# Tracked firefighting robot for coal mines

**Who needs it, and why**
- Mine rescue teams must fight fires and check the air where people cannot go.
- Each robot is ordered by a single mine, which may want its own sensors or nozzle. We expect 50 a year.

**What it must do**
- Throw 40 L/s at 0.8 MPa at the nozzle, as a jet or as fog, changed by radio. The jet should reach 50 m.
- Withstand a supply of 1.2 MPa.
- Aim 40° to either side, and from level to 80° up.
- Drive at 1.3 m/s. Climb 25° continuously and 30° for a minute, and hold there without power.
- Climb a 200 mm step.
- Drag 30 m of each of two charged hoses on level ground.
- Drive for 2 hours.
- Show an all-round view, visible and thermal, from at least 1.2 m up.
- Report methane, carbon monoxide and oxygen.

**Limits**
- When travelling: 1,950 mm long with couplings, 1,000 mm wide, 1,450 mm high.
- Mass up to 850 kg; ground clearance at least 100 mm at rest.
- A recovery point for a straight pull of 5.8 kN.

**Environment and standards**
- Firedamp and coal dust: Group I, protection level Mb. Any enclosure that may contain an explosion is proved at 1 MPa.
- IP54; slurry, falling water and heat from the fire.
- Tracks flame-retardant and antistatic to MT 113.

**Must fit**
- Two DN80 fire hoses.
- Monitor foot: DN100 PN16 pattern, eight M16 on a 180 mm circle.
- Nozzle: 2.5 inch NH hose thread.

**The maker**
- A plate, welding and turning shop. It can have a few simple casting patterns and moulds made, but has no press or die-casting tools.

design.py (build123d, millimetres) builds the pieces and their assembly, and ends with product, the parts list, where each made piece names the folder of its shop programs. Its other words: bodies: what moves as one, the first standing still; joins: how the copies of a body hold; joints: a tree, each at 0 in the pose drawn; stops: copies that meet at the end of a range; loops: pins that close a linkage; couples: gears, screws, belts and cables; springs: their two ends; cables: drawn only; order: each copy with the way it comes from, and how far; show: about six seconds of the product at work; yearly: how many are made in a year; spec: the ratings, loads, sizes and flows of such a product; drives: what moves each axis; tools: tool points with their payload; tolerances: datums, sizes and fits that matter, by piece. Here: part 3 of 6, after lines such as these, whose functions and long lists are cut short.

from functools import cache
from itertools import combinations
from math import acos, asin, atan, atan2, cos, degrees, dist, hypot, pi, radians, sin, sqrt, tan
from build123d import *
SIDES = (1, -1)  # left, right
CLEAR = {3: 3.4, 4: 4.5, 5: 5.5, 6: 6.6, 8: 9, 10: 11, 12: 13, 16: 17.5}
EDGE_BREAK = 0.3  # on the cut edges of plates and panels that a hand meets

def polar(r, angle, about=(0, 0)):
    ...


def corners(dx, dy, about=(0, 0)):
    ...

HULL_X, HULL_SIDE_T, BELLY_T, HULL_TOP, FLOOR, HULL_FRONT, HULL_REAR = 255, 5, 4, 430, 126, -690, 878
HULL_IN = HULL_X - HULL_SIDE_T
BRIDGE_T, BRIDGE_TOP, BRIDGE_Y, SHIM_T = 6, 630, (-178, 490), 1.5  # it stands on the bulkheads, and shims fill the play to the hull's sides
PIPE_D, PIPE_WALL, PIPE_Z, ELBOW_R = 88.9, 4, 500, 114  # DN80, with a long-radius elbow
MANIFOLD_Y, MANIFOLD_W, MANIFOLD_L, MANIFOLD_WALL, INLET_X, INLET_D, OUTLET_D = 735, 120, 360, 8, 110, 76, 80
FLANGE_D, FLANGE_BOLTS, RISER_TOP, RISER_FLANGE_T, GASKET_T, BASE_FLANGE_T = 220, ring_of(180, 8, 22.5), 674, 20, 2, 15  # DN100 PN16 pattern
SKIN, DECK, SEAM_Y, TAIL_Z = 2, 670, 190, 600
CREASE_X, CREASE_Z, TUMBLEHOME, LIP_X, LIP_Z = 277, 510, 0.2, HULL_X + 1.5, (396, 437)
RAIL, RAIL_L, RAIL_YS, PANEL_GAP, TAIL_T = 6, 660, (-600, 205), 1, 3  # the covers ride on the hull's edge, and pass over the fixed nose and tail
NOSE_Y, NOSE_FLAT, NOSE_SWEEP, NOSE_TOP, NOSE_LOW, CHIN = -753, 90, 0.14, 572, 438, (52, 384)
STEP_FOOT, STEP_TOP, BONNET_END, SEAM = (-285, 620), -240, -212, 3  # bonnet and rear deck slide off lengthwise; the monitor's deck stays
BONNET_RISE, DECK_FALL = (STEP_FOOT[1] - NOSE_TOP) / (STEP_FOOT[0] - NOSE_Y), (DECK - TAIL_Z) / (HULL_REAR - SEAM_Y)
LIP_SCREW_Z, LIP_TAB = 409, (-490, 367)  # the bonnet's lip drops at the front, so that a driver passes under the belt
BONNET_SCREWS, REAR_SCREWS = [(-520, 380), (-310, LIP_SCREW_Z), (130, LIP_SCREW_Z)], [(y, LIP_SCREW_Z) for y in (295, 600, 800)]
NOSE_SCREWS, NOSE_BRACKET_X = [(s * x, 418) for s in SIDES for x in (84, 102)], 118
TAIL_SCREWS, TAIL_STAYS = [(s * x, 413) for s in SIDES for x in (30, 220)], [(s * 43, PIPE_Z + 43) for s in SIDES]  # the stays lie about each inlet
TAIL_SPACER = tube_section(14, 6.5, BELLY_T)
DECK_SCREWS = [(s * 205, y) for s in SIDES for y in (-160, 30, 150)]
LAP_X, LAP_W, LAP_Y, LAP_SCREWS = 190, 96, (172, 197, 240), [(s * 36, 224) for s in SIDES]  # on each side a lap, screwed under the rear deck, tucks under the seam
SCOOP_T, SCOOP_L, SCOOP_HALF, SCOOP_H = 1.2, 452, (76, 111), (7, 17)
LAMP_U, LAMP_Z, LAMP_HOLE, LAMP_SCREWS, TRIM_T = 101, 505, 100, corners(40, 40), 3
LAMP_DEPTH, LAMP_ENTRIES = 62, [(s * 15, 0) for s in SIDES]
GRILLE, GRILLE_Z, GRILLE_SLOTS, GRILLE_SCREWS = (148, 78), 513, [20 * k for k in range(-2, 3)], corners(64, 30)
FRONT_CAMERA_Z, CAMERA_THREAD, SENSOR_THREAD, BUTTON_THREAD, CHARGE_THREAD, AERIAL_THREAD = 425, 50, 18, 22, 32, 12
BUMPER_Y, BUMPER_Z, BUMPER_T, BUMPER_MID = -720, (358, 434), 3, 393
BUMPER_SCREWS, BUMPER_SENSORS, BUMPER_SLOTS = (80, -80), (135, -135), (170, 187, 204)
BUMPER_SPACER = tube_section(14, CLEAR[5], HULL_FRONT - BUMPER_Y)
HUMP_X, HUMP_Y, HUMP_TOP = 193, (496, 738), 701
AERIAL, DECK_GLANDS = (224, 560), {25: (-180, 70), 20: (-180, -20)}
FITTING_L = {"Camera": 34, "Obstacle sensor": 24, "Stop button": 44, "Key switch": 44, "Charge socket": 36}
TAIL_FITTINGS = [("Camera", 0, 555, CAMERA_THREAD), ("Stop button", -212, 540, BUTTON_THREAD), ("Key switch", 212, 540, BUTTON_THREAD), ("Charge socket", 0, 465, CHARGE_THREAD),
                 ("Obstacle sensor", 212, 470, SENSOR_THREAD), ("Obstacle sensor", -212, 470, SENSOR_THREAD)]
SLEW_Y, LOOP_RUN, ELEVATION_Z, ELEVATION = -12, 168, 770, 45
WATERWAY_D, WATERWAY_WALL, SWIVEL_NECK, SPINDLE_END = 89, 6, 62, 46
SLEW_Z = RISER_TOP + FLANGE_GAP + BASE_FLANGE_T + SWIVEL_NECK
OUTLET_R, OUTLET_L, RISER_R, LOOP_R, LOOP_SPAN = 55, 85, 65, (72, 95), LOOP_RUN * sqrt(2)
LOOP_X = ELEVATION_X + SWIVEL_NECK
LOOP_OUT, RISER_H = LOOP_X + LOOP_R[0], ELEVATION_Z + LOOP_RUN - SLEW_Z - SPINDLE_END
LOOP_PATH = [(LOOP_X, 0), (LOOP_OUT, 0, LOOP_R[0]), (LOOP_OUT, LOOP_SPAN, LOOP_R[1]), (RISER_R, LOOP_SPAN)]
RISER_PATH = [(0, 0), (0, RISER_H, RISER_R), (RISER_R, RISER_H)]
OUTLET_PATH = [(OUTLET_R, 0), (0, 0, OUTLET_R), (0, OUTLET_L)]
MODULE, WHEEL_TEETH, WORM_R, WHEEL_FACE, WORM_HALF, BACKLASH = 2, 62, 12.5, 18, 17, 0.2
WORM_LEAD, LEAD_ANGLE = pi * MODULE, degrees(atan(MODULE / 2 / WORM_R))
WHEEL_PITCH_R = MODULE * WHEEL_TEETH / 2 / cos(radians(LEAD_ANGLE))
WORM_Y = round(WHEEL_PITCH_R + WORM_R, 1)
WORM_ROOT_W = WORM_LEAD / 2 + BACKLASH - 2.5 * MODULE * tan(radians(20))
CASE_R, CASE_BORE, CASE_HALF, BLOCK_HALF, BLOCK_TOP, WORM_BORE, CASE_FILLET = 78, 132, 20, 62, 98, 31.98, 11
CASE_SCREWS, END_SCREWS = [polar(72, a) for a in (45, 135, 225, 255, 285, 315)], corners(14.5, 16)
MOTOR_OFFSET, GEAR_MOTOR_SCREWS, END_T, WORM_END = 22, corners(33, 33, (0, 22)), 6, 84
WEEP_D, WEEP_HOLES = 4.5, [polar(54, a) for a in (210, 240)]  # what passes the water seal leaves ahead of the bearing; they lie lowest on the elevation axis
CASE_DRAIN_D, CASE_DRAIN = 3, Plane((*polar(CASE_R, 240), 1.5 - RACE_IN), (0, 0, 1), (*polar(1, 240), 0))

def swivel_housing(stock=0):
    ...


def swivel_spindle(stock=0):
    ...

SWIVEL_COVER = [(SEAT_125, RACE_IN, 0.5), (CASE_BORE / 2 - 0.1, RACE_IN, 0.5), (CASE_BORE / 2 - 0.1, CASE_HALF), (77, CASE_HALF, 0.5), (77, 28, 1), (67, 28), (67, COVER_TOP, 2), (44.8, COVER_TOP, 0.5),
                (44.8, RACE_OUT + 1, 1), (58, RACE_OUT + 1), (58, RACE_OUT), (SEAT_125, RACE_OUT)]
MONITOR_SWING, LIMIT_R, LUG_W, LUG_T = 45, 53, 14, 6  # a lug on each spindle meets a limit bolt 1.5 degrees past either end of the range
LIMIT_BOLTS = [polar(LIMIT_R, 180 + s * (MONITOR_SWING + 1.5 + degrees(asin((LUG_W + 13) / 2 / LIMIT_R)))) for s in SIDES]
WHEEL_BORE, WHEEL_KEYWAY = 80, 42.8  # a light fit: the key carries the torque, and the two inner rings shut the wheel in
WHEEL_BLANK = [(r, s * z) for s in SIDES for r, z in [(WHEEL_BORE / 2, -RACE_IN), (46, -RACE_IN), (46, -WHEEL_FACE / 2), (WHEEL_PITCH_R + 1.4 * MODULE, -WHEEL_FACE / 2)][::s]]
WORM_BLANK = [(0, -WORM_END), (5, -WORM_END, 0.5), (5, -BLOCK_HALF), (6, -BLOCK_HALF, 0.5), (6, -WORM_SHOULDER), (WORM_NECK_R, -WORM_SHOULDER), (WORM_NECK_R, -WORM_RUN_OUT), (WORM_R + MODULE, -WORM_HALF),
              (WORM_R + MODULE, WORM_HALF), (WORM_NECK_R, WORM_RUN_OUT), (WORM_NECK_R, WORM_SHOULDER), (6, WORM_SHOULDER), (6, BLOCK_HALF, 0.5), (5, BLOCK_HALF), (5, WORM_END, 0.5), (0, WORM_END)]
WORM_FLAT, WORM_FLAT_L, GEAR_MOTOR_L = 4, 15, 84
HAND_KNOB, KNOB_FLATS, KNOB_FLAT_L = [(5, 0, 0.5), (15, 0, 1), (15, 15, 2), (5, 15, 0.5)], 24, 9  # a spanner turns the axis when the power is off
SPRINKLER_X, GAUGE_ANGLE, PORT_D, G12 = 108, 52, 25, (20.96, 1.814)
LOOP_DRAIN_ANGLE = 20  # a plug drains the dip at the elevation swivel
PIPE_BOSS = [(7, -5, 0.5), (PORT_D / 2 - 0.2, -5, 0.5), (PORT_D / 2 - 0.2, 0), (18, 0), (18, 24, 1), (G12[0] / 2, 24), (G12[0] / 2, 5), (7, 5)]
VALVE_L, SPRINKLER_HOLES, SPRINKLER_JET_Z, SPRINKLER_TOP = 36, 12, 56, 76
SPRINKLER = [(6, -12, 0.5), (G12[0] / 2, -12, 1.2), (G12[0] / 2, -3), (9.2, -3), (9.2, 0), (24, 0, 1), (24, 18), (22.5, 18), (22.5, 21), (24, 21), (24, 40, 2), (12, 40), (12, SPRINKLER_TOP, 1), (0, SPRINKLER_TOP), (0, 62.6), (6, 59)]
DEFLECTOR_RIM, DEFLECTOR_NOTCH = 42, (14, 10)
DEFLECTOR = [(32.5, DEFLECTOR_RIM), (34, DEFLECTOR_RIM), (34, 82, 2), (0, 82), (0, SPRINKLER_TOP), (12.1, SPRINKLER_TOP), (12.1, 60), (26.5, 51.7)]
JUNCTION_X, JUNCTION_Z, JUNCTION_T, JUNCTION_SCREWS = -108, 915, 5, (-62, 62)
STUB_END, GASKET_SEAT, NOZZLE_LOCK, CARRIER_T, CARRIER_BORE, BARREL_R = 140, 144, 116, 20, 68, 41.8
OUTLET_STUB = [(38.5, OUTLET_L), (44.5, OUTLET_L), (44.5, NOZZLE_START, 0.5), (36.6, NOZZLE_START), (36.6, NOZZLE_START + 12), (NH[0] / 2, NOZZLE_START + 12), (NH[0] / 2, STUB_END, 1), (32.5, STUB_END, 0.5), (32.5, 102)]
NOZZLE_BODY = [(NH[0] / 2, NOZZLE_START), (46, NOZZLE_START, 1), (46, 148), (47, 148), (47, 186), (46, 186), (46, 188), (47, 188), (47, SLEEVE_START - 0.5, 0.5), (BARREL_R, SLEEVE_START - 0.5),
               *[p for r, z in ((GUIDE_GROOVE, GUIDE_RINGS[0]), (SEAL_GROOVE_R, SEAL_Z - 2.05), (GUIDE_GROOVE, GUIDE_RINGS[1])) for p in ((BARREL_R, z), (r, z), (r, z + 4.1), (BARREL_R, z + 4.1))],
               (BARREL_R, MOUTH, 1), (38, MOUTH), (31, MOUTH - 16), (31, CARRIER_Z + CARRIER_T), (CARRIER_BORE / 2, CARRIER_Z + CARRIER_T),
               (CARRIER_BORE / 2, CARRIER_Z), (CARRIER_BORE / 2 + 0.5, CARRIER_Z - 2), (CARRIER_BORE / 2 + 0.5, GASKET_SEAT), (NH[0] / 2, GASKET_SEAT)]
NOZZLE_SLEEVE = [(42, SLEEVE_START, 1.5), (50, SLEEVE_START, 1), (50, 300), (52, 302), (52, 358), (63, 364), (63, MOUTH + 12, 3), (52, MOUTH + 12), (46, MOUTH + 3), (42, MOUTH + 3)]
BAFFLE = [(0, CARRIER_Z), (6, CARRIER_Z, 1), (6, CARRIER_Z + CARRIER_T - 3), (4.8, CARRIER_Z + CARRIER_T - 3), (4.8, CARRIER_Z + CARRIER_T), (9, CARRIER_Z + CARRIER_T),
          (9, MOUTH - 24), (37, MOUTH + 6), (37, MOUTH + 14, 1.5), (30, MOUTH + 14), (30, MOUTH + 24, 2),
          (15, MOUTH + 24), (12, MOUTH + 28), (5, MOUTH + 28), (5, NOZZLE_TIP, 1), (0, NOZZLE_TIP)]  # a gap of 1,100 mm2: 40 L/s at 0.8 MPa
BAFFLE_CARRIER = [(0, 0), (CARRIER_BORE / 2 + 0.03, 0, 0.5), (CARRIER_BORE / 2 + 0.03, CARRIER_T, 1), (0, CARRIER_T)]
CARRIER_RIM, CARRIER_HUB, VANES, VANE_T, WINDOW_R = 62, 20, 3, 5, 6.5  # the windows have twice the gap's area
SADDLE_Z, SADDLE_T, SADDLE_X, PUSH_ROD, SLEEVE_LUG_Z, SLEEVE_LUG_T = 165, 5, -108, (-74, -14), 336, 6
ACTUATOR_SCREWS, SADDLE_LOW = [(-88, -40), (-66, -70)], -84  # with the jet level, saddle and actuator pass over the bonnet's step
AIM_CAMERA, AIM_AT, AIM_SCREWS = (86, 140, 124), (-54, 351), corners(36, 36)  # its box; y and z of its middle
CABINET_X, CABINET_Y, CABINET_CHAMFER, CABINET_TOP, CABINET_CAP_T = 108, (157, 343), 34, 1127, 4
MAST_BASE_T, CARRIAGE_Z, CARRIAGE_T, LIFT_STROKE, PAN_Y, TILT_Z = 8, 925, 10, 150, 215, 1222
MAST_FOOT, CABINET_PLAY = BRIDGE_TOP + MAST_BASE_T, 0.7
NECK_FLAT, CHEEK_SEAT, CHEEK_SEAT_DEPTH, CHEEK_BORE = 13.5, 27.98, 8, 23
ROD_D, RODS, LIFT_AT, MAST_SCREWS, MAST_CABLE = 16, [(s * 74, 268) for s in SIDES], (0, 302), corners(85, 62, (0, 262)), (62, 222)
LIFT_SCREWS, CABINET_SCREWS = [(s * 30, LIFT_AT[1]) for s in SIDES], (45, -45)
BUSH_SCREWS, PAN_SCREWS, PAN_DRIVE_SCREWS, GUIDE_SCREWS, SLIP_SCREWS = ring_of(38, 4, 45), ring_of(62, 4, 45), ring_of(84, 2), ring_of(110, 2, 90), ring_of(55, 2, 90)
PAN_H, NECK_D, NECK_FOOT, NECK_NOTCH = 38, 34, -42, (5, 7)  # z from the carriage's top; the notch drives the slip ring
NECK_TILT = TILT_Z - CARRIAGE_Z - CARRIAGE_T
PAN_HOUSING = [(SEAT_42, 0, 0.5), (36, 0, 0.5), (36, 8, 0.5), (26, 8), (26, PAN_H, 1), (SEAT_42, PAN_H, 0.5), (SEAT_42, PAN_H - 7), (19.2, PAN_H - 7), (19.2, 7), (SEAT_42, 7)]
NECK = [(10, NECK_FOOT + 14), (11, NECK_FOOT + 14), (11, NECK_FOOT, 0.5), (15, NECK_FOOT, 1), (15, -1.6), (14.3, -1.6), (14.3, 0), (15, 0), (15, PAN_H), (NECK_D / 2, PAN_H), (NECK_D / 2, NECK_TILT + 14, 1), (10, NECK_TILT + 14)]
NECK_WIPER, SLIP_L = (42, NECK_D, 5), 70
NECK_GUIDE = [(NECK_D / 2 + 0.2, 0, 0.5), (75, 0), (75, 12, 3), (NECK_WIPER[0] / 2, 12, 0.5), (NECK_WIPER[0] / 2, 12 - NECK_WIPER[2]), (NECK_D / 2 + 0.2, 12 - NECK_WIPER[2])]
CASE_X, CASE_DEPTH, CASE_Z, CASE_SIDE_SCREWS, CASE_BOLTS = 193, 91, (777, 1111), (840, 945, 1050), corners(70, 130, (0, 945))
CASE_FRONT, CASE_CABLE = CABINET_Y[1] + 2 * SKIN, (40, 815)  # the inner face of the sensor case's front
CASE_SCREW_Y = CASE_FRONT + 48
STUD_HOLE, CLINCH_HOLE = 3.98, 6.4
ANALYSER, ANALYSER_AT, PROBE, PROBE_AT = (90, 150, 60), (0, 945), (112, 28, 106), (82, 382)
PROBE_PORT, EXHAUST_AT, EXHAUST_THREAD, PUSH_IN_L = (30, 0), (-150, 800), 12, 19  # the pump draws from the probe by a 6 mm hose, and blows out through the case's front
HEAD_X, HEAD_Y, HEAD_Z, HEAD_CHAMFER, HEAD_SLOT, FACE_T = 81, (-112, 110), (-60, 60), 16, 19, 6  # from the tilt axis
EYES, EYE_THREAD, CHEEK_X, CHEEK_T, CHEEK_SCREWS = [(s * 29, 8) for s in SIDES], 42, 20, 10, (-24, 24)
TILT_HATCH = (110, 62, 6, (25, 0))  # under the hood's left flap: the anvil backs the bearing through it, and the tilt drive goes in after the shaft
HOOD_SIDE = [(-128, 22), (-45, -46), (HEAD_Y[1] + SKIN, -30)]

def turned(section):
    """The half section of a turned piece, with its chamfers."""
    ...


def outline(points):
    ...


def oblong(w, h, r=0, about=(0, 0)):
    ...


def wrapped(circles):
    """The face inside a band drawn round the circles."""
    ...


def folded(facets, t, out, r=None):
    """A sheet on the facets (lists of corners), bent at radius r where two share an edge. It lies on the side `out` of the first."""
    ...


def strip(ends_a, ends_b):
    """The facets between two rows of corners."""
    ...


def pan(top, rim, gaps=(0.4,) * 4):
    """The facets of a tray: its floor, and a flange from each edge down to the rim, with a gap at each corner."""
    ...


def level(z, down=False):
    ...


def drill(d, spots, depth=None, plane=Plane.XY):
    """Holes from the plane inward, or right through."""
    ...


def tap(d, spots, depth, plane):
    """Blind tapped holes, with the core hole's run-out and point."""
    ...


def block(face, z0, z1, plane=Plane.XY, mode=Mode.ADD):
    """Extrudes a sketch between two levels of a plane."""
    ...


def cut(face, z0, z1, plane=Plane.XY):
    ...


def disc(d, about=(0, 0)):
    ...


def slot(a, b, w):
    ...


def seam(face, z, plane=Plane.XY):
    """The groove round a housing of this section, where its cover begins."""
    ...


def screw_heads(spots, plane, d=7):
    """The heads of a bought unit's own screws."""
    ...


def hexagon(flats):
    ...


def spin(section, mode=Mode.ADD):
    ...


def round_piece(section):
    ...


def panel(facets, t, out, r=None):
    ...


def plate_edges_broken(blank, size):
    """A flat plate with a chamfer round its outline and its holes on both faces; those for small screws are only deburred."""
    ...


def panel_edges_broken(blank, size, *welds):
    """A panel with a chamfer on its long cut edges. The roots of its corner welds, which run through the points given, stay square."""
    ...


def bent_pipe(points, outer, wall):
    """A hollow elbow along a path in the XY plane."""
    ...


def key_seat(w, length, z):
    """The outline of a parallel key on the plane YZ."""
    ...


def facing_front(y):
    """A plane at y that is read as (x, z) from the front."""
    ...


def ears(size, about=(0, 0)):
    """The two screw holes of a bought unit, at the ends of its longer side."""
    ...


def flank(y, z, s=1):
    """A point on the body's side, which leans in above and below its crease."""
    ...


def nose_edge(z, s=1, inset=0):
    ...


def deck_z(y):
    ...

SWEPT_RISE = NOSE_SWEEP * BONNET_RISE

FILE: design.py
CORNER_Z = (NOSE_TOP + (CREASE_X + TUMBLEHOME * CREASE_Z - NOSE_FLAT) * SWEPT_RISE) / (1 + TUMBLEHOME * SWEPT_RISE)
BONNET_PLANE = Plane((0, NOSE_Y, NOSE_TOP), (1, 0, 0), (0, -BONNET_RISE, 1)).offset(SKIN)
REAR_PLANE = Plane((0, SEAM_Y, DECK), (1, 0, 0), (0, DECK_FALL, 1)).offset(SKIN)
LAMP_PLANES = [Plane((s * NOSE_FLAT, NOSE_Y, LAMP_Z), (1, s * NOSE_SWEEP, 0), (s * NOSE_SWEEP, -1, 0)) for s in SIDES]


def on_rear_deck(x, y):
    return x, (y - SEAM_Y) * hypot(1, DECK_FALL)


def cabinet_plan(grow=0):
    x, (front, rear), c = CABINET_X + grow, (CABINET_Y[0] - grow, CABINET_Y[1] + grow), CABINET_CHAMFER + 0.586 * grow
    return [(x, rear), (-x, rear), (-x, front + c), (c - x, front), (x - c, front), (x, front + c)]


def body_side(s, top, front, rear, lip_y, screws):
    """top: the upper edge, from the front. front: the corners below the crease."""
    crease = [nose_edge(CREASE_Z, s) if front else flank(lip_y, CREASE_Z, s), flank(rear, CREASE_Z, s)]
    knee = [flank(y, LIP_Z[1], s) for y in (lip_y, rear)]
    hem = [(rear, LIP_Z[0])] + ([(LIP_TAB[0] + 40, LIP_Z[0]), LIP_TAB, (lip_y, LIP_TAB[1])] if front else [(lip_y, LIP_Z[0])])
    facets = [crease + top[::-1], crease + knee[::-1] + front, knee + [(s * LIP_X, y, z) for y, z in hem]]
    with BuildPart() as side:
        add(folded(facets, SKIN, (s, 0, 0)))
        drill(6.5, screws, plane=Plane.YZ)
    return side.part


def bonnet_edge(s, end=SEAM_Y - SEAM / 2):
    return [nose_edge(CORNER_Z, s), flank(*STEP_FOOT, s), flank(STEP_TOP, DECK, s), flank(end, DECK, s)]


def rear_edge(s):
    return [flank(y, deck_z(y), s) for y in (SEAM_Y + SEAM / 2, HULL_REAR + TAIL_T)]


@cache
def make_left_bonnet_side(edge_break=EDGE_BREAK):
    return panel_edges_broken(body_side(1, bonnet_edge(1), [nose_edge(NOSE_LOW)], SEAM_Y - SEAM / 2, HULL_FRONT + 5, BONNET_SCREWS), edge_break, bonnet_edge(1))


@cache
def make_right_bonnet_side(edge_break=EDGE_BREAK):
    return panel_edges_broken(body_side(-1, bonnet_edge(-1), [nose_edge(NOSE_LOW, -1)], SEAM_Y - SEAM / 2, HULL_FRONT + 5, BONNET_SCREWS), edge_break, bonnet_edge(-1))


@cache
def make_left_rear_side(edge_break=EDGE_BREAK):
    return panel_edges_broken(body_side(1, rear_edge(1), [], HULL_REAR + TAIL_T, SEAM_Y + SEAM / 2, REAR_SCREWS), edge_break, rear_edge(1))


@cache
def make_right_rear_side(edge_break=EDGE_BREAK):
    return panel_edges_broken(body_side(-1, rear_edge(-1), [], HULL_REAR + TAIL_T, SEAM_Y + SEAM / 2, REAR_SCREWS), edge_break, rear_edge(-1))


@cache
def make_bonnet_top(edge_break=EDGE_BREAK):
    facets = strip(bonnet_edge(1, BONNET_END), bonnet_edge(-1, BONNET_END))
    facets[0] += [(s * NOSE_FLAT, NOSE_Y, NOSE_TOP) for s in (-1, 1)]
    return panel_edges_broken(panel(facets, SKIN, (0, 0, 1)), edge_break, bonnet_edge(1), bonnet_edge(-1))


@cache
def make_monitor_deck(edge_break=EDGE_BREAK):
    x, front, rear = flank(0, DECK)[0] - 1, BONNET_END + SEAM / 2, SEAM_Y - SEAM / 2
    with BuildPart() as deck:
        block(oblong(2 * x, rear - front, 2, (0, (front + rear) / 2)), 0, SKIN)
        drill(FLANGE_D + 6, [(0, SLEW_Y)])
        for d, spot in DECK_GLANDS.items():
            drill(d + 0.4, [spot])
        drill(8, DECK_SCREWS)
        cut(outline(cabinet_plan(2 * SKIN + 1)), 0, SKIN)
    return plate_edges_broken(deck.part, edge_break)


@cache
def make_nose(edge_break=EDGE_BREAK):
    creases = [[(s * NOSE_FLAT, NOSE_Y, z) for z in (NOSE_LOW, NOSE_TOP - PANEL_GAP)] for s in SIDES]
    middle = creases[0] + creases[1][::-1] + [(s * CHIN[0], NOSE_Y, CHIN[1]) for s in (-1, 1)]
    cheeks = [crease + [nose_edge(z, s, PANEL_GAP) for z in (CORNER_Z - PANEL_GAP, CREASE_Z, NOSE_LOW)] for s, crease in zip(SIDES, creases)]
    front = facing_front(NOSE_Y - SKIN)
    with BuildPart() as nose:
        add(folded([middle] + cheeks, SKIN, (0, -1, 0)))
        cut(oblong(104, 52, 4, (0, GRILLE_Z)), -SKIN, 0, front)
        drill(CLEAR[4], [(x, GRILLE_Z + z) for x, z in GRILLE_SCREWS], SKIN, front)
        drill(CAMERA_THREAD + 0.5, [(0, FRONT_CAMERA_Z)], SKIN, front)
        for s, plane in zip(SIDES, LAMP_PLANES):
            drill(LAMP_HOLE, [(s * LAMP_U, 0)], SKIN, plane.offset(SKIN))
            drill(CLEAR[4], [(s * LAMP_U + a, b) for a, b in LAMP_SCREWS], SKIN, plane.offset(SKIN))
    return panel_edges_broken(nose.part, edge_break)


@cache
def make_nose_bracket():
    """Its two ears hang inside the hull's front plate, and its legs reach over that to the nose."""
    x, y, front = NOSE_BRACKET_X, HULL_FRONT + BELLY_T, NOSE_Y + (NOSE_BRACKET_X + TRIM_T - NOSE_FLAT) * NOSE_SWEEP
    half = [(72, 470), (72, 408), (x - 7, 408), (x - 7, 442), (x, 442), (x, 500)]
    web = [(a, y, z) for a, z in half] + [(-a, y, z) for a, z in half[::-1]]
    legs = [[(s * x, y, 442), (s * x, y, 500), (s * x, y - 14, 500), (s * x, front, 560), (s * x, front, 442)] for s in SIDES]
    with BuildPart() as bracket:
        add(folded([web] + legs, TRIM_T, (0, 1, 0)))
        drill(CLEAR[5], NOSE_SCREWS, TRIM_T, facing_front(y))
    return bracket.part


@cache
def make_cover_rail():
    with BuildPart() as rail:
        block(oblong(RAIL, RAIL), 0, RAIL_L)
    return rail.part


def make_tail_spacer():
    return round_piece(TAIL_SPACER)


@cache
def make_lamp_surround():
    with BuildPart() as surround:
        block(outline([(-95, -63, 3), (66, -63, 3), (84, 5), (73, 62, 3), (-54, 62, 3)]), 0, TRIM_T)
        drill(LAMP_HOLE, [(0, 0)])
        drill(CLEAR[4], LAMP_SCREWS)
    return surround.part


@cache
def make_grille():
    with BuildPart() as grille:
        block(oblong(*GRILLE, 4), 0, TRIM_T)
        for x in GRILLE_SLOTS:
            cut(oblong(9, 48, 2, (x, 0)), 0, TRIM_T)
        drill(CLEAR[4], GRILLE_SCREWS)
    return grille.part


@cache
def make_scoop():
    top = [(s * SCOOP_HALF[k], SCOOP_L * k, SCOOP_H[k]) for s, k in ((-1, 0), (1, 0), (1, 1), (-1, 1))]
    low = [(x, y, 0) for x, y, _ in top]
    return panel(pan(top, low, (0.4, 0.4, 0.4, 4)), SCOOP_T, (0, 0, 1))  # the rear flange leaves room for the punch, and lets water out


@cache
def make_bumper(edge_break=EDGE_BREAK):
    plan = [(-247, BUMPER_Y + 26), (-226, BUMPER_Y), (226, BUMPER_Y), (247, BUMPER_Y + 26)]
    front = facing_front(BUMPER_Y - BUMPER_T)
    with BuildPart() as bumper:
        add(folded(strip(*([(x, y, z) for x, y in plan] for z in BUMPER_Z)), BUMPER_T, (0, -1, 0)))
        cut(slot((0, FRONT_CAMERA_Z), (0, FRONT_CAMERA_Z + 40), 72), -BUMPER_T, 0, front)
        for x in [s * x for s in SIDES for x in BUMPER_SLOTS]:
            cut(oblong(8, 36, 2, (x, BUMPER_MID)), -BUMPER_T, 0, front)
        drill(SENSOR_THREAD + 0.5, [(x, BUMPER_MID) for x in BUMPER_SENSORS], BUMPER_T, front)
        drill(CLEAR[5], [(x, BUMPER_MID) for x in BUMPER_SCREWS], BUMPER_T, front)
        if edge_break:
            chamfer([edge for edge in bumper.edges() if not edge.is_closed and abs(edge.length - BUMPER_T) > 0.01], edge_break)
    return bumper.part


def make_bumper_spacer():
    return round_piece(BUMPER_SPACER)


@cache
def make_rear_deck(edge_break=EDGE_BREAK):
    with BuildPart() as deck:
        add(folded(strip(rear_edge(1), rear_edge(-1)), SKIN, (0, 0, 1)))
        cut(oblong(2 * CABINET_X + 10, 2 * on_rear_deck(0, CABINET_Y[1] + 5)[1]), -3, 1, REAR_PLANE)
        cut(oblong(2 * HUMP_X - 40, HUMP_Y[1] - HUMP_Y[0] - 40, 15, on_rear_deck(0, sum(HUMP_Y) / 2)), -3, 1, REAR_PLANE)
        drill(AERIAL_THREAD + 0.5, [on_rear_deck(*AERIAL)], 3, REAR_PLANE)
        drill(CLEAR[4], [on_rear_deck(s * LAP_X + x, y) for s in SIDES for x, y in LAP_SCREWS], 3, REAR_PLANE)
    return panel_edges_broken(deck.part, edge_break, rear_edge(1), rear_edge(-1))


@cache
def make_seam_lap():
    section = [(y, deck_z(y)) for y in LAP_Y[:0:-1]] + [(LAP_Y[0], DECK - 3)]
    with BuildPart() as lap:
        add(folded(strip(*([(s * LAP_W / 2, y, z) for y, z in section] for s in SIDES)), SKIN, (0, 0, -1)))
        drill(CLEAR[4], [on_rear_deck(*p) for p in LAP_SCREWS], plane=REAR_PLANE)
    return lap.part


@cache
def make_rear_cover(edge_break=EDGE_BREAK):
    plan = [(-HUMP_X, HUMP_Y[0]), (HUMP_X, HUMP_Y[0]), (HUMP_X, HUMP_Y[1]), (-HUMP_X, HUMP_Y[1])]
    low = [(x, y, deck_z(y - SKIN * (y == HUMP_Y[0])) + SKIN + 0.02) for x, y in plan]
    return panel_edges_broken(panel(pan([(x, y, HUMP_TOP) for x, y in plan], low), SKIN, (0, 0, 1)), edge_break)


@cache
def make_tail_panel(edge_break=EDGE_BREAK):
    half = [(HULL_IN - PANEL_GAP, z) for z in (LIP_Z[0], NOSE_LOW)] + [(flank(0, z)[0] - PANEL_GAP, z) for z in (NOSE_LOW, CREASE_Z, TAIL_Z - 1.5 * PANEL_GAP)]
    with BuildPart() as tail:
        block(outline(half + [(-x, z) for x, z in half[::-1]]), -TAIL_T, 0)
        drill(102, [(s * INLET_X, PIPE_Z) for s in SIDES])
        drill(6.5, TAIL_SCREWS + [(s * INLET_X + dx, z) for s in SIDES for dx, z in TAIL_STAYS])
        for _, x, z, thread in TAIL_FITTINGS:
            drill(thread + 0.3, [(x, z)])
    return plate_edges_broken(tail.part, edge_break)


@cache
def make_headlight():
    with BuildPart() as lamp:
        spin([(0, -LAMP_DEPTH), (40, -LAMP_DEPTH, 6), (52, -30), (52, -6), (62, -6), (62, 0), (49, 0), (47, -22), (41, -22), (41, -12, 1), (37, -12), (37, -18), (34, -18), (12, -46), (0, -46)])
        drill(4, LAMP_SCREWS, 6)
        drill(16, LAMP_ENTRIES, 10, level(-LAMP_DEPTH, True))
    return lamp.part


def make_headlight_lens():
    return round_piece([(0, -18), (37, -18), (37, -13), (24, -9), (0, -7)])


def fitting(thread, length, head):
    """A panel fitting: its face bears at z = 0, and its threaded body points to -z."""
    return round_piece([(0, -length), (thread / 2, -length, 1), (thread / 2, 0)] + head)


def make_camera():
    return fitting(CAMERA_THREAD, FITTING_L["Camera"], [(33, 0), (33, 14, 1.5), (29, 14), (29, 10), (0, 10)])


def make_camera_window():
    return round_piece([(0, 10), (29, 10), (29, 14), (16, 17), (0, 18)])


def make_obstacle_sensor():
    return fitting(SENSOR_THREAD, FITTING_L["Obstacle sensor"], [(11, 0), (11, 3, 1), (0, 3)])


def make_exhaust_vent():
    return fitting(EXHAUST_THREAD, PUSH_IN_L, [(9, 0), (9, 4), (6, 4), (5, 14, 1), (0, 14)])


def make_stop_button():
    return fitting(BUTTON_THREAD, FITTING_L["Stop button"], [(15, 0), (15, 10), (9, 10), (9, 18), (20, 18), (20, 30, 4), (0, 30)])


@cache
def make_key_switch():
    with BuildPart() as switch:
        add(fitting(BUTTON_THREAD, FITTING_L["Key switch"], [(22, 0), (22, 10, 2), (0, 10)]))
        block(oblong(10, 40, 3), 10, 26)
    return switch.part


def make_charge_socket():
    return fitting(CHARGE_THREAD, FITTING_L["Charge socket"], [(24, 0), (24, 8), (21, 8), (21, 12), (25, 12), (25, 38, 3), (0, 38)])


@cache
def make_antenna():
    with BuildPart() as antenna:
        add(fitting(AERIAL_THREAD, 12, [(10, 0), (10, 12, 1), (7, 12), (7, 26), (0, 26)]))
        block(disc(9), 0, 195, Plane((0, 0, 22), (1, 0, 0), (0, -DECK_FALL, 1)))
    return antenna.part


@cache
def make_antenna_plug():
    with BuildPart() as plug:
        spin([(0, -24), (7.5, -24, 1), (7.5, -7), (AERIAL_THREAD / 2, -7), (AERIAL_THREAD / 2, -12), (0, -12)])
        block(disc(9, (0, -18)), 0, 22, facing_front(0))
    return plug.part


# ---- Monitor
@cache
def make_swivel_housing():
    with BuildPart() as housing:
        spin(swivel_housing())
        drill(5, CASE_SCREWS)
        drill(WEEP_D, WEEP_HOLES)
    return housing.part


@cache
def make_swivel_cover():
    with BuildPart() as cover:
        spin(SWIVEL_COVER)
        drill(CLEAR[5], CASE_SCREWS)
        drill(8, LIMIT_BOLTS)
    return cover.part


@cache
def make_limit_lug():
    with BuildPart() as lug:
        block(oblong(22, LUG_W, 2, (2 - LIMIT_R, 0)), 0, LUG_T)
        drill(WATERWAY_D, [(0, 0)])
    return lug.part


@cache
def make_swivel_spindle():
    with BuildPart() as spindle:
        spin(swivel_spindle())
        cut(key_seat(6, 25, 0), 36.5, 45, Plane.YZ)
    return spindle.part


def worm_end(s):
    """The end face of a gear case, about the worm's axis."""
    return Plane((s * BLOCK_HALF, WORM_Y, 0), (0, 0, -s), (s, 0, 0))


CASE_ROOF = Plane((0, BLOCK_TOP, 0), (1, 0, 0), (0, 1, 0))


@cache
def make_gear_case():
    with BuildPart() as case:
        block(disc(2 * CASE_R), -CASE_HALF, CASE_HALF)
        block(oblong(2 * BLOCK_HALF, BLOCK_TOP, 0, (0, BLOCK_TOP / 2)), -CASE_HALF, CASE_HALF)
        fillet([e for e in case.edges().filter_by(Axis.Z) if e.is_interior], CASE_FILLET)
        drill(CASE_BORE, [(0, 0)])
        drill(WORM_BORE, [(0, 0)], plane=worm_end(1))
        drill(CLEAR[5], CASE_SCREWS)
        for s in SIDES:
            tap(4, END_SCREWS, 8, worm_end(s))
        drill(6, [(0, 0)], 9, CASE_ROOF)
        drill(CASE_DRAIN_D, [(0, 0)], 15, CASE_DRAIN)
    return case.part

@cache
def make_worm():
    root, depth = WORM_R - 1.25 * MODULE, 2.25 * MODULE + 0.5
    mouth = WORM_ROOT_W / 2 + depth * tan(radians(20))
    groove = turned([(root, -WORM_ROOT_W / 2), (root + depth, -mouth), (root + depth, mouth), (root, WORM_ROOT_W / 2)])
    turn = Solid.sweep(groove, Wire([Edge.make_helix(WORM_LEAD, WORM_LEAD, root)]), is_frenet=True)
    with BuildPart() as worm:
        spin(WORM_BLANK)
        for k in range(-4, 4):
            add(Pos(0, 0, k * WORM_LEAD) * turn, mode=Mode.SUBTRACT)
        for s in SIDES:
            cut(oblong(4, 12, 0, (WORM_FLAT + 2, 0)), s * (WORM_END - WORM_FLAT_L), s * WORM_END)
    return worm.part


@cache
def make_worm_wheel():
    """Its throat wraps the worm, so that the flanks touch along lines: 200 MPa at the rated torque and 260 at the peak."""
    pressure = atan(tan(radians(20)) / cos(radians(LEAD_ANGLE)))
    base, radii = WHEEL_PITCH_R * cos(pressure), [WHEEL_PITCH_R + k * MODULE for k in (-1.25, 0, 1.6)]
    half = lambda r: degrees(pi / 2 / WHEEL_TEETH + 0.8 * BACKLASH / WHEEL_PITCH_R - tan(pressure) + pressure + tan(acos(base / r)) - acos(base / r))
    rise, fall = ([polar(r, 90 + s * half(r)) for r in radii] for s in SIDES)
    gap = Face(Wire([Edge.make_three_point_arc(*rise), Edge.make_line(rise[2], fall[2]), Edge.make_three_point_arc(*fall[::-1]), Edge.make_line(fall[0], rise[0])]))
    hob = Axis((0, WORM_Y + MODULE, 0), (1, 0, 0))
    gash = Solid.revolve(gap.rotate(hob, -55), 110, hob).rotate(Axis.Y, -LEAD_ANGLE)
    with BuildPart() as wheel:
        spin(WHEEL_BLANK)
        Torus(WORM_Y + MODULE, WORM_R, mode=Mode.SUBTRACT)
        with PolarLocations(0, WHEEL_TEETH, 180 / WHEEL_TEETH):
            add(gash, mode=Mode.SUBTRACT)
        cut(oblong(WHEEL_KEYWAY, 6, 0, (WHEEL_KEYWAY / 2, 0)), -16, 16)
    return wheel.part


@cache
def make_motor_plate():
    with BuildPart() as plate:
        block(outline([(-39, -23, 4), (39, -23, 4), (39, MOTOR_OFFSET + 39, 4), (-39, MOTOR_OFFSET + 39, 4)]), 0, END_T)
        drill(26, [(0, 0)])
        drill(4, GEAR_MOTOR_SCREWS)
        with Locations(*[(x, y, END_T) for x, y in END_SCREWS]):
            CounterSinkHole(CLEAR[4] / 2, 4.5, counter_sink_angle=90)
    return plate.part


@cache
def make_worm_cap():
    with BuildPart() as cap:
        block(oblong(2 * CASE_HALF, 44, 4), 0, END_T)
        drill(19.5, [(0, 0)])
        drill(CLEAR[4], END_SCREWS)
    return cap.part


@cache
def make_hand_knob():
    with BuildPart() as knob:
        spin(HAND_KNOB)
        drill(5, [(0, WORM_FLAT_L / 2)], 11, Plane.YZ.offset(15))
        for s in SIDES:
            cut(oblong(30, 4, 0, (0, s * (KNOB_FLATS / 2 + 2))), WORM_FLAT_L - KNOB_FLAT_L, WORM_FLAT_L)
    return knob.part


MOTOR_GLAND = Plane((0, MOTOR_OFFSET - 30, GEAR_MOTOR_L - 14), (1, 0, 0), (0, -1, 0))


@cache
def make_gear_motor():
    with BuildPart() as motor:
        block(oblong(76, 76, 4, (0, MOTOR_OFFSET)), 0, 8)
        block(can := oblong(60, 60, 5, (0, MOTOR_OFFSET)), 8, GEAR_MOTOR_L)
        fillet(motor.edges().group_by(Axis.Z)[-1], 2)
        seam(can, GEAR_MOTOR_L - 4)
        for s in SIDES:
            screw_heads([(0, 0)], Plane((s * 30, MOTOR_OFFSET + 8, GEAR_MOTOR_L - 30), (0, 1, 0), (s, 0, 0)))
        cut(disc(15.1), 0, 18)
        drill(CLEAR[4], GEAR_MOTOR_SCREWS)
        drill(16, [(0, 0)], 10, MOTOR_GLAND)
    return motor.part


@cache
def make_gear_motor_output():
    with BuildPart() as sleeve:
        block(disc(15), 1.5, 17.9)
        cut(disc(10) & oblong(20, 20, 0, (WORM_FLAT - 10, 0)), 0, 16.5)
    return sleeve.part


@cache
def make_grease_nipple():
    with BuildPart() as nipple:
        spin([(0, -5), (3, -5), (3, 3), (2, 4), (2, 7), (3.2, 8), (3.2, 10.5, 1), (0, 10.5)])
        block(hexagon(7), 0, 3)
    return nipple.part


@cache
def make_riser_elbow():
    return bent_pipe(RISER_PATH, WATERWAY_D, WATERWAY_WALL)


@cache
def make_outlet_elbow():
    return bent_pipe(OUTLET_PATH, WATERWAY_D, WATERWAY_WALL)


GAUGE_PORT = Plane((*polar(LOOP_R[1] + WATERWAY_D / 2, GAUGE_ANGLE, (LOOP_OUT - LOOP_R[1], LOOP_SPAN - LOOP_R[1])), 0), (0, 0, 1), (*polar(1, GAUGE_ANGLE), 0))
SPRINKLER_PORT = Plane((SPRINKLER_X, LOOP_SPAN, 0), (1, 0, 0), (0, *polar(1, 90 - ELEVATION))).offset(WATERWAY_D / 2)
LOOP_DRAIN = Plane((*polar(LOOP_R[0], LOOP_DRAIN_ANGLE - 90, (LOOP_X, LOOP_R[0])), 0), (*polar(1, LOOP_DRAIN_ANGLE), 0), (*polar(1, LOOP_DRAIN_ANGLE - 90), -1)).offset(WATERWAY_D / 2)


@cache
def make_waterway_loop():
    with BuildPart() as loop:
        add(bent_pipe(LOOP_PATH, WATERWAY_D, WATERWAY_WALL))
        for port in (GAUGE_PORT, SPRINKLER_PORT, LOOP_DRAIN):
            drill(PORT_D, [(0, 0)], 15, port.offset(1))
    return loop.part


def make_pipe_boss():
    return round_piece(PIPE_BOSS)


def make_pressure_transmitter():
    return round_piece([(0, -12), (G12[0] / 2, -12, 1), (G12[0] / 2, 0), (13, 0), (13, 8), (17, 8), (17, 32, 2), (8, 32), (8, 29), (0, 29)])


def make_sprinkler_valve():
    return round_piece([(6, -12), (G12[0] / 2, -12, 1), (G12[0] / 2, 0), (25, 0, 1), (25, 14), (28, 14), (28, 20), (24, 20), (24, VALVE_L, 1), (G12[0] / 2, VALVE_L), (G12[0] / 2, VALVE_L - 14), (6, VALVE_L - 14)])


@cache
def make_valve_coil():
    with BuildPart() as coil:
        block(oblong(40, 34, 4, (52, 0)), -20, 14)
        block(disc(14, (0, 7)), 20, 34, Plane.YZ)
        cut(disc(50), 0, 14)
    return coil.part


@cache
def make_sprinkler():
    with BuildPart() as head:
        spin(SPRINKLER)
        for k in range(SPRINKLER_HOLES):
            drill(2.5, [(0, SPRINKLER_JET_Z)], 7, Plane.YZ.rotated((0, 0, 360 * k / SPRINKLER_HOLES)).offset(12))
        tap(5, [(0, 0)], 8, level(SPRINKLER_TOP))
    return head.part


@cache
def make_sprinkler_deflector():
    with BuildPart() as cap:
        spin(DEFLECTOR)
        drill(CLEAR[5], [(0, 0)])
        for k in range(SPRINKLER_HOLES // 4):
            cut(Rot(0, 0, 720 * k / SPRINKLER_HOLES) * oblong(80, DEFLECTOR_NOTCH[0]), DEFLECTOR_RIM, DEFLECTOR_RIM + DEFLECTOR_NOTCH[1])
    return cap.part


@cache
def make_junction_bracket():
    x, top = -WATERWAY_D / 2, SLEW_Z + SPINDLE_END + RISER_H - RISER_R
    with BuildPart() as bracket:
        block(outline([(x, top - 50), (x, top), (x - 18, top + 20, 5), (x - 18, JUNCTION_Z + 72, 5), (JUNCTION_X - 45, JUNCTION_Z + 72, 5), (JUNCTION_X - 45, top - 50, 20)]), -JUNCTION_T / 2, JUNCTION_T / 2)
        drill(4, [(JUNCTION_X + dx, JUNCTION_Z + dz) for dx in (0, -10) for dz in JUNCTION_SCREWS])
    return bracket.part


def make_outlet_stub():
    return round_piece(OUTLET_STUB)


@cache
def make_nozzle_body():
    with BuildPart() as body:
        spin(NOZZLE_BODY)
        drill(6, [(0, NOZZLE_LOCK)], 12, facing_front(-47))
    return body.part


def make_nozzle_sleeve():
    return round_piece(NOZZLE_SLEEVE)


def make_baffle():
    return round_piece(BAFFLE)


@cache
def make_baffle_carrier():
    with BuildPart() as carrier:
        spin(BAFFLE_CARRIER)
        drill(12, [(0, 0)])
        with BuildSketch() as windows:
            Circle(CARRIER_RIM / 2)
            Circle(CARRIER_HUB / 2, mode=Mode.SUBTRACT)
            with PolarLocations(CARRIER_RIM / 2, VANES):
                Rectangle(CARRIER_RIM, VANE_T, mode=Mode.SUBTRACT)
            fillet(windows.vertices(), WINDOW_R)
        extrude(amount=CARRIER_T, mode=Mode.SUBTRACT)
    return carrier.part


AIM_SIDE = Plane((SADDLE_X, *AIM_AT), (0, 1, 0), (1, 0, 0))


@cache
def make_nozzle_bracket():
    z, (low, high) = SADDLE_Z + SADDLE_T, (AIM_AT[0] - 50, AIM_AT[0] + 50)
    heel = [(SADDLE_X, SADDLE_LOW, z), (SADDLE_X, high, z)]
    arm = [(high, AIM_AT[1] + 48), (low, AIM_AT[1] + 48), (low, AIM_AT[1] - 48), (SADDLE_LOW, AIM_AT[1] - 90)]
    with BuildPart() as bracket:
        add(folded([heel + [(-30, high, z), (-16, -30, z), (-16, -52, z), (-50, SADDLE_LOW, z)], heel + [(SADDLE_X, *p) for p in arm]], SADDLE_T, (0, 0, -1), 6))
        drill(94.2, [(0, 0)])
        drill(CLEAR[6], ACTUATOR_SCREWS)
        drill(CLEAR[5], AIM_SCREWS, SADDLE_T, AIM_SIDE)
    return bracket.part


@cache
def make_sleeve_lug():
    with BuildPart() as lug:
        block(wrapped([((0, 0), 16), (PUSH_ROD, 10)]), 0, SLEEVE_LUG_T)
        drill(104.2, [(0, 0)])
        drill(CLEAR[6], [PUSH_ROD])
    return lug.part


ACTUATOR_GLAND = Plane((-49, -68, 215), (0, 1, 0), (1, 0, 0))  # both glands lie level when the jet does, clear of the bonnet


@cache
def make_nozzle_actuator():
    start = SADDLE_Z + SADDLE_T
    with BuildPart() as actuator:
        block(oblong(52, 58, 5, (-75, SADDLE_LOW + 29)), start, 275)
        block(oblong(52, 70, 5, (-75, -65)), 215, 275)
        block(can := oblong(42, 44, 4, (-76, -62)), 275, 340)
        fillet(actuator.edges().group_by(Axis.Z)[-1], 2)
        seam(can, 335)
        screw_heads([(-85, 262), (-45, 262)], Plane.YZ.offset(-49))
        block(slot(PUSH_ROD, (PUSH_ROD[0], -32), 24), start, 300)
        drill(12.1, [PUSH_ROD], 80, level(300))
        drill(6, ACTUATOR_SCREWS, 12, level(start + 12))
        drill(16, [(0, 0)], 10, ACTUATOR_GLAND)
    return actuator.part


def push_rod(d, length, thread):
    return round_piece([(0, -length), (d / 2, -length), (d / 2, 0, 0.5), (thread / 2, 0), (thread / 2, -16), (0, -16)])


def make_nozzle_push_rod():
    return push_rod(12, SLEEVE_LUG_Z - 220, 6)


AIM_X = SADDLE_X - SADDLE_T - AIM_CAMERA[0] / 2
AIM_GLAND = Plane((AIM_X + 22, AIM_AT[0] - 50, AIM_AT[1] - AIM_CAMERA[2] / 2), (1, 0, 0), (0, 0, -1))


@cache
def make_aiming_camera():
    w, h, length = AIM_CAMERA
    front, hatch = AIM_AT[1] + length / 2 - 12, Plane((AIM_X, AIM_AT[0] - h / 2, AIM_AT[1] - 17), (1, 0, 0), (0, -1, 0))
    with BuildPart() as camera:
        block(body := oblong(w, h, 6, (AIM_X, AIM_AT[0])), front + 12 - length, front)
        seam(body, front - 22)
        block(oblong(w - 12, 84, 5), 0, 6, hatch)  # framed cover
        cut(oblong(w - 36, 64, 3), 4.5, 6, hatch)
        screw_heads(corners(w / 2 - 12, 36), hatch)
        block(oblong(4, h + 10, 1, (AIM_X - w / 2 - 2, AIM_AT[0] - 5)), front - length, front + 12)  # heat shield
        drill(5, AIM_SCREWS, 10, AIM_SIDE.offset(-SADDLE_T))
        drill(16, [(0, 0)], 10, AIM_GLAND)
    return camera.part


@cache
def make_aiming_camera_front():
    with BuildPart() as front:
        block(oblong(*AIM_CAMERA[:2], 10), 0, 12)
        fillet(front.edges().group_by(Axis.Z)[-1], 3)
        drill(48, [(0, 0)])
    return front.part


def window(d, t):
    return round_piece([(0, 0), (d / 2, 0), (d / 2, t), (0, t)])


# ---- Cabinet, mast and head
def cabinet_face(s):
    """The inner face of the cabinet's back (1) or front (-1), looking out."""
    return Plane((0, CABINET_Y[s > 0], 0), (-s, 0, 0), (0, s, 0))


def about(spots, centre):
    return [(centre[0] + x, centre[1] + y) for x, y in spots]


@cache
def make_mast_base():
    with BuildPart() as base:
        block(outline([(*p, 5) for p in cabinet_plan(-CABINET_PLAY)]), 0, MAST_BASE_T)
        drill(CLEAR[8], RODS)
        drill(CLEAR[6], LIFT_SCREWS + MAST_SCREWS)
        drill(36, [MAST_CABLE])
        for s in SIDES:
            tap(4, [(x, MAST_BASE_T / 2) for x in CABINET_SCREWS], 10, cabinet_face(s).offset(-CABINET_PLAY))
    return base.part


@cache
def make_guide_rod():
    with BuildPart() as rod:
        block(disc(ROD_D), 0, CABINET_TOP - MAST_FOOT)
        tap(8, [(0, 0)], 16, level(CABINET_TOP - MAST_FOOT))
        tap(8, [(0, 0)], 16, level(0, True))
    return rod.part


@cache
def make_carriage():
    with BuildPart() as carriage:
        block(outline([(102, 232, 8), (102, 298, 8), (40, 326, 8), (-40, 326, 8), (-102, 298, 8), (-102, 232, 8), (-48, 172, 8), (48, 172, 8)]), 0, CARRIAGE_T)
        drill(28.3, RODS)
        drill(4, [p for rod in RODS for p in about(BUSH_SCREWS, rod)])
        drill(40, [(0, PAN_Y)])
        drill(5, about(PAN_SCREWS, (0, PAN_Y)))
        drill(CLEAR[5], about(PAN_DRIVE_SCREWS, (0, PAN_Y)))
        drill(CLEAR[8], [LIFT_AT])
    return carriage.part


@cache
def make_ball_bush():
    with BuildPart() as bush:
        spin([(8.02, -64), (14, -64, 0.5), (14, 0), (24, 0), (24, 6), (8.02, 6)])
        drill(CLEAR[4], BUSH_SCREWS)
    return bush.part


LIFT_GLAND, PAN_GLAND, SLIP_GLAND = Plane((35, 0, 46)), Plane((-32, 48, -48), (1, 0, 0), (0, 0, -1)), level(-SLIP_L, True)


@cache
def make_lift_actuator():
    with BuildPart() as actuator:
        block(oblong(122, 52, 12, (-11, 0)), 0, 46)
        block(disc(36), 46, 262)
        block(disc(50, (-45, 0)), 46, 170)  # flameproof motor housing
        drill(16, [(0, 0)], 10, LIFT_GLAND)
        drill(20.1, [(0, 0)], 212, level(262))
        drill(6, [(x, 0) for x, _ in LIFT_SCREWS], 12, level(12))
    return actuator.part


def make_lift_rod():
    return push_rod(20, CARRIAGE_Z - MAST_FOOT - 50, 8)


@cache
def make_pan_housing():
    with BuildPart() as housing:
        spin(PAN_HOUSING)
        drill(CLEAR[5], PAN_SCREWS)
    return housing.part


@cache
def make_neck():
    with BuildPart() as neck:
        spin(NECK)
        cut(oblong(4, 20, 0, (NECK_FLAT + 2, 0)), NECK_FOOT, -CARRIAGE_T)
        cut(slot((0, NECK_FOOT - 5), (0, NECK_FOOT + NECK_NOTCH[1] - NECK_NOTCH[0] / 2), NECK_NOTCH[0]), 0, NECK_D / 2, Plane.YZ)
        drill(12, [(0, NECK_TILT)], plane=Plane.YZ)
        drill(6, [(0, NECK_TILT)], 10, facing_front(NECK_D / 2 - 10))
        drill(10, [(0, NECK_TILT - 28)], 10, facing_front(NECK_D / 2 - 10))
    return neck.part


@cache
def make_pan_drive():
    with BuildPart() as drive:
        block(oblong(96, 64, 12), -34, 0)
        block(oblong(46, 38, 6, (-32, 48)), -48, -2)  # flameproof motor housing
        drill(16, [(0, 0)], 10, PAN_GLAND)
        drill(40.1, [(0, 0)], 32.1, level(-0.9))
        drill(34, [(0, 0)], 1)
        drill(28, [(0, 0)])
        drill(5, PAN_DRIVE_SCREWS, 12)
        drill(3, SLIP_SCREWS, 8, level(-26))
    return drive.part


@cache
def make_pan_drive_output():
    with BuildPart() as sleeve:
        block(disc(40), -32.9, -1)
        cut(disc(30) & oblong(40, 40, 0, (NECK_FLAT - 20, 0)), -33, 0)
    return sleeve.part


@cache
def make_slip_ring():
    with BuildPart() as stator:
        spin([(0, -SLIP_L), (22, -SLIP_L, 2), (22, -3), (31, -3), (31, 0), (8.05, 0), (8.05, -9.9), (9.05, -9.9), (9.05, -20), (0, -20)])
        drill(CLEAR[3], SLIP_SCREWS)
        drill(16, [(0, 0)], 10, SLIP_GLAND)
    return stator.part


@cache
def make_slip_ring_rotor():
    with BuildPart() as rotor:
        spin([(0, -19.9), (9, -19.9), (9, -10), (8, -10), (8, 2), (10.9, 2), (10.9, 15, 0.5), (0, 15)])
        block(oblong(4, NECK_NOTCH[0] - 0.2, 0, (11, 0)), 2, 6)  # drive tab
    return rotor.part


@cache
def make_neck_guide():
    with BuildPart() as guide:
        spin(NECK_GUIDE)
        drill(CLEAR[4], GUIDE_SCREWS)
    return guide.part


@cache
def make_cabinet_side(edge_break=EDGE_BREAK):
    plan = cabinet_plan()
    welds = [[(*plan[k], z) for z in (BRIDGE_TOP, CABINET_TOP)] for k in (0, 4)]
    return panel_edges_broken(panel(strip(*([(x, y, z) for x, y in (plan[0], plan[5], plan[4])] for z in (BRIDGE_TOP, CABINET_TOP))), SKIN, (1, 0, 0)), edge_break, *welds)


def wall_welds(half):
    return [[(s * half, z, 0) for z in (BRIDGE_TOP, CABINET_TOP)] for s in SIDES]


def cabinet_wall(half):
    block(oblong(2 * half, CABINET_TOP - BRIDGE_TOP, 0, (0, (CABINET_TOP + BRIDGE_TOP) / 2)), 0, SKIN)
    drill(CLEAR[4] - 0.3, [(x, BRIDGE_TOP + MAST_BASE_T / 2) for x in CABINET_SCREWS])


@cache
def make_cabinet_front(edge_break=EDGE_BREAK):
    with BuildPart() as front:
        cabinet_wall(CABINET_X - CABINET_CHAMFER)
    return panel_edges_broken(front.part, edge_break, *wall_welds(CABINET_X - CABINET_CHAMFER))


@cache
def make_cabinet_back(edge_break=EDGE_BREAK):
    with BuildPart() as back:
        cabinet_wall(CABINET_X)
        drill(CLINCH_HOLE, CASE_BOLTS)
        drill(20, [(-CASE_CABLE[0], CASE_CABLE[1])])
    return panel_edges_broken(back.part, edge_break, *wall_welds(CABINET_X))


@cache
def make_cabinet_cap():
    with BuildPart() as cap:
        block(outline([(*p, 1) for p in cabinet_plan(1)]), 0, CABINET_CAP_T)
        drill(CLEAR[8], RODS)
        drill(NECK_D + 6, [(0, PAN_Y)])
        drill(4, about(GUIDE_SCREWS, (0, PAN_Y)))
    return cap.part


@cache
def make_sensor_case_front(edge_break=EDGE_BREAK):
    x = CASE_X - SKIN
    plan = [(-x, CASE_SCREW_Y + 12), (-x, CASE_FRONT), (x, CASE_FRONT), (x, CASE_SCREW_Y + 12)]
    face = facing_front(CASE_FRONT - SKIN)
    with BuildPart() as front:
        add(folded(strip(*([(a, y, z) for a, y in plan] for z in (CASE_Z[0] + 0.5, CASE_Z[1] - 0.5))), SKIN, (-1, 0, 0)))
        drill(CLEAR[5], CASE_BOLTS, SKIN, face)
        drill(STUD_HOLE, ears(ANALYSER, ANALYSER_AT), SKIN, face)
        drill(20, [CASE_CABLE], SKIN, face)
        drill(EXHAUST_THREAD + 0.5, [EXHAUST_AT], SKIN, face)
        drill(CLINCH_HOLE, [(CASE_SCREW_Y, z) for z in CASE_SIDE_SCREWS], plane=Plane.YZ)
    return panel_edges_broken(front.part, edge_break)


@cache
def make_sensor_case_cover(edge_break=EDGE_BREAK):
    plan = [(-CASE_X, CASE_Z[0]), (CASE_X, CASE_Z[0]), (CASE_X, CASE_Z[1]), (-CASE_X, CASE_Z[1])]
    rim = [(x, CASE_FRONT - SKIN + 0.5, z) for x, z in plan]
    with BuildPart() as cover:
        add(folded(pan([(x, CASE_FRONT + CASE_DEPTH, z) for x, z in plan], rim), SKIN, (0, 1, 0)))
        drill(6, [(CASE_SCREW_Y, z) for z in CASE_SIDE_SCREWS], plane=Plane.YZ)
        drill(CLEAR[4], ears(PROBE, PROBE_AT), SKIN, level(CASE_Z[1] + SKIN))
        drill(12, [PROBE_AT], SKIN, level(CASE_Z[1] + SKIN))
        drill(16, about([PROBE_PORT], PROBE_AT), SKIN, level(CASE_Z[1] + SKIN))
    return panel_edges_broken(cover.part, edge_break)


def head_section(s):
    return [(s * HEAD_X, HEAD_Z[1]), (s * HEAD_X, HEAD_Z[0] + HEAD_CHAMFER), (s * (HEAD_X - HEAD_CHAMFER), HEAD_Z[0]), (s * HEAD_SLOT, HEAD_Z[0])]


def head_side(s):
    with BuildPart() as side:
        add(folded(strip(*([(x, y, z) for x, z in head_section(s)] for y in HEAD_Y)), SKIN, (s, 0, 0)))
        drill(CLEAR[4], [(s * (CHEEK_X + CHEEK_T / 2), y) for y in CHEEK_SCREWS], SKIN, level(HEAD_Z[0]))
        if s > 0:
            cut(oblong(*TILT_HATCH), HEAD_X, HEAD_X + SKIN, Plane.YZ)
        else:
            drill(14, [(0, 0)], plane=Plane.YZ)  # way in for the tilt shaft
    return side.part


@cache
def make_left_head_side():
    return head_side(1)


@cache
def make_right_head_side():
    return head_side(-1)


def head_outline():
    x, low, c = HEAD_X + SKIN, HEAD_Z[0] - SKIN, HEAD_CHAMFER + 1
    return outline([(x, HEAD_Z[1]), (-x, HEAD_Z[1]), (-x, low + c, 3), (c - x, low, 3), (x - c, low, 3), (x, low + c, 3)])


@cache
def make_head_face():
    with BuildPart() as face:
        block(head_outline(), 0, FACE_T)
        drill(EYE_THREAD + 0.4, EYES)
        for x in [s * x for s in SIDES for x in (44, 55, 66)]:
            cut(oblong(5, 24, 1, (x, -32)), 0, FACE_T)  # sound slots
    return face.part


@cache
def make_head_back():
    with BuildPart() as back:
        block(head_outline(), 0, SKIN)
        cut(oblong(2 * HEAD_SLOT, 120, 4, (0, HEAD_SLOT - 60)), 0, SKIN)
    return back.part


@cache
def make_hood():
    x, z = HEAD_X + SKIN + 0.5, HEAD_Z[1] + SKIN
    front, rear = HOOD_SIDE[0][0], HOOD_SIDE[-1][0]
    ridges = [[(s * x, y, z) for y in (rear, front)] for s in SIDES]
    with BuildPart() as hood:
        add(folded([ridges[0] + ridges[1][::-1]] + [ridge + [(s * x, y, h) for y, h in HOOD_SIDE] for s, ridge in zip(SIDES, ridges)], SKIN, (0, 0, 1)))
        drill(CLEAR[4], [(s * (CHEEK_X + CHEEK_T / 2), y) for s in SIDES for y in CHEEK_SCREWS], SKIN, level(z + SKIN))
    return hood.part
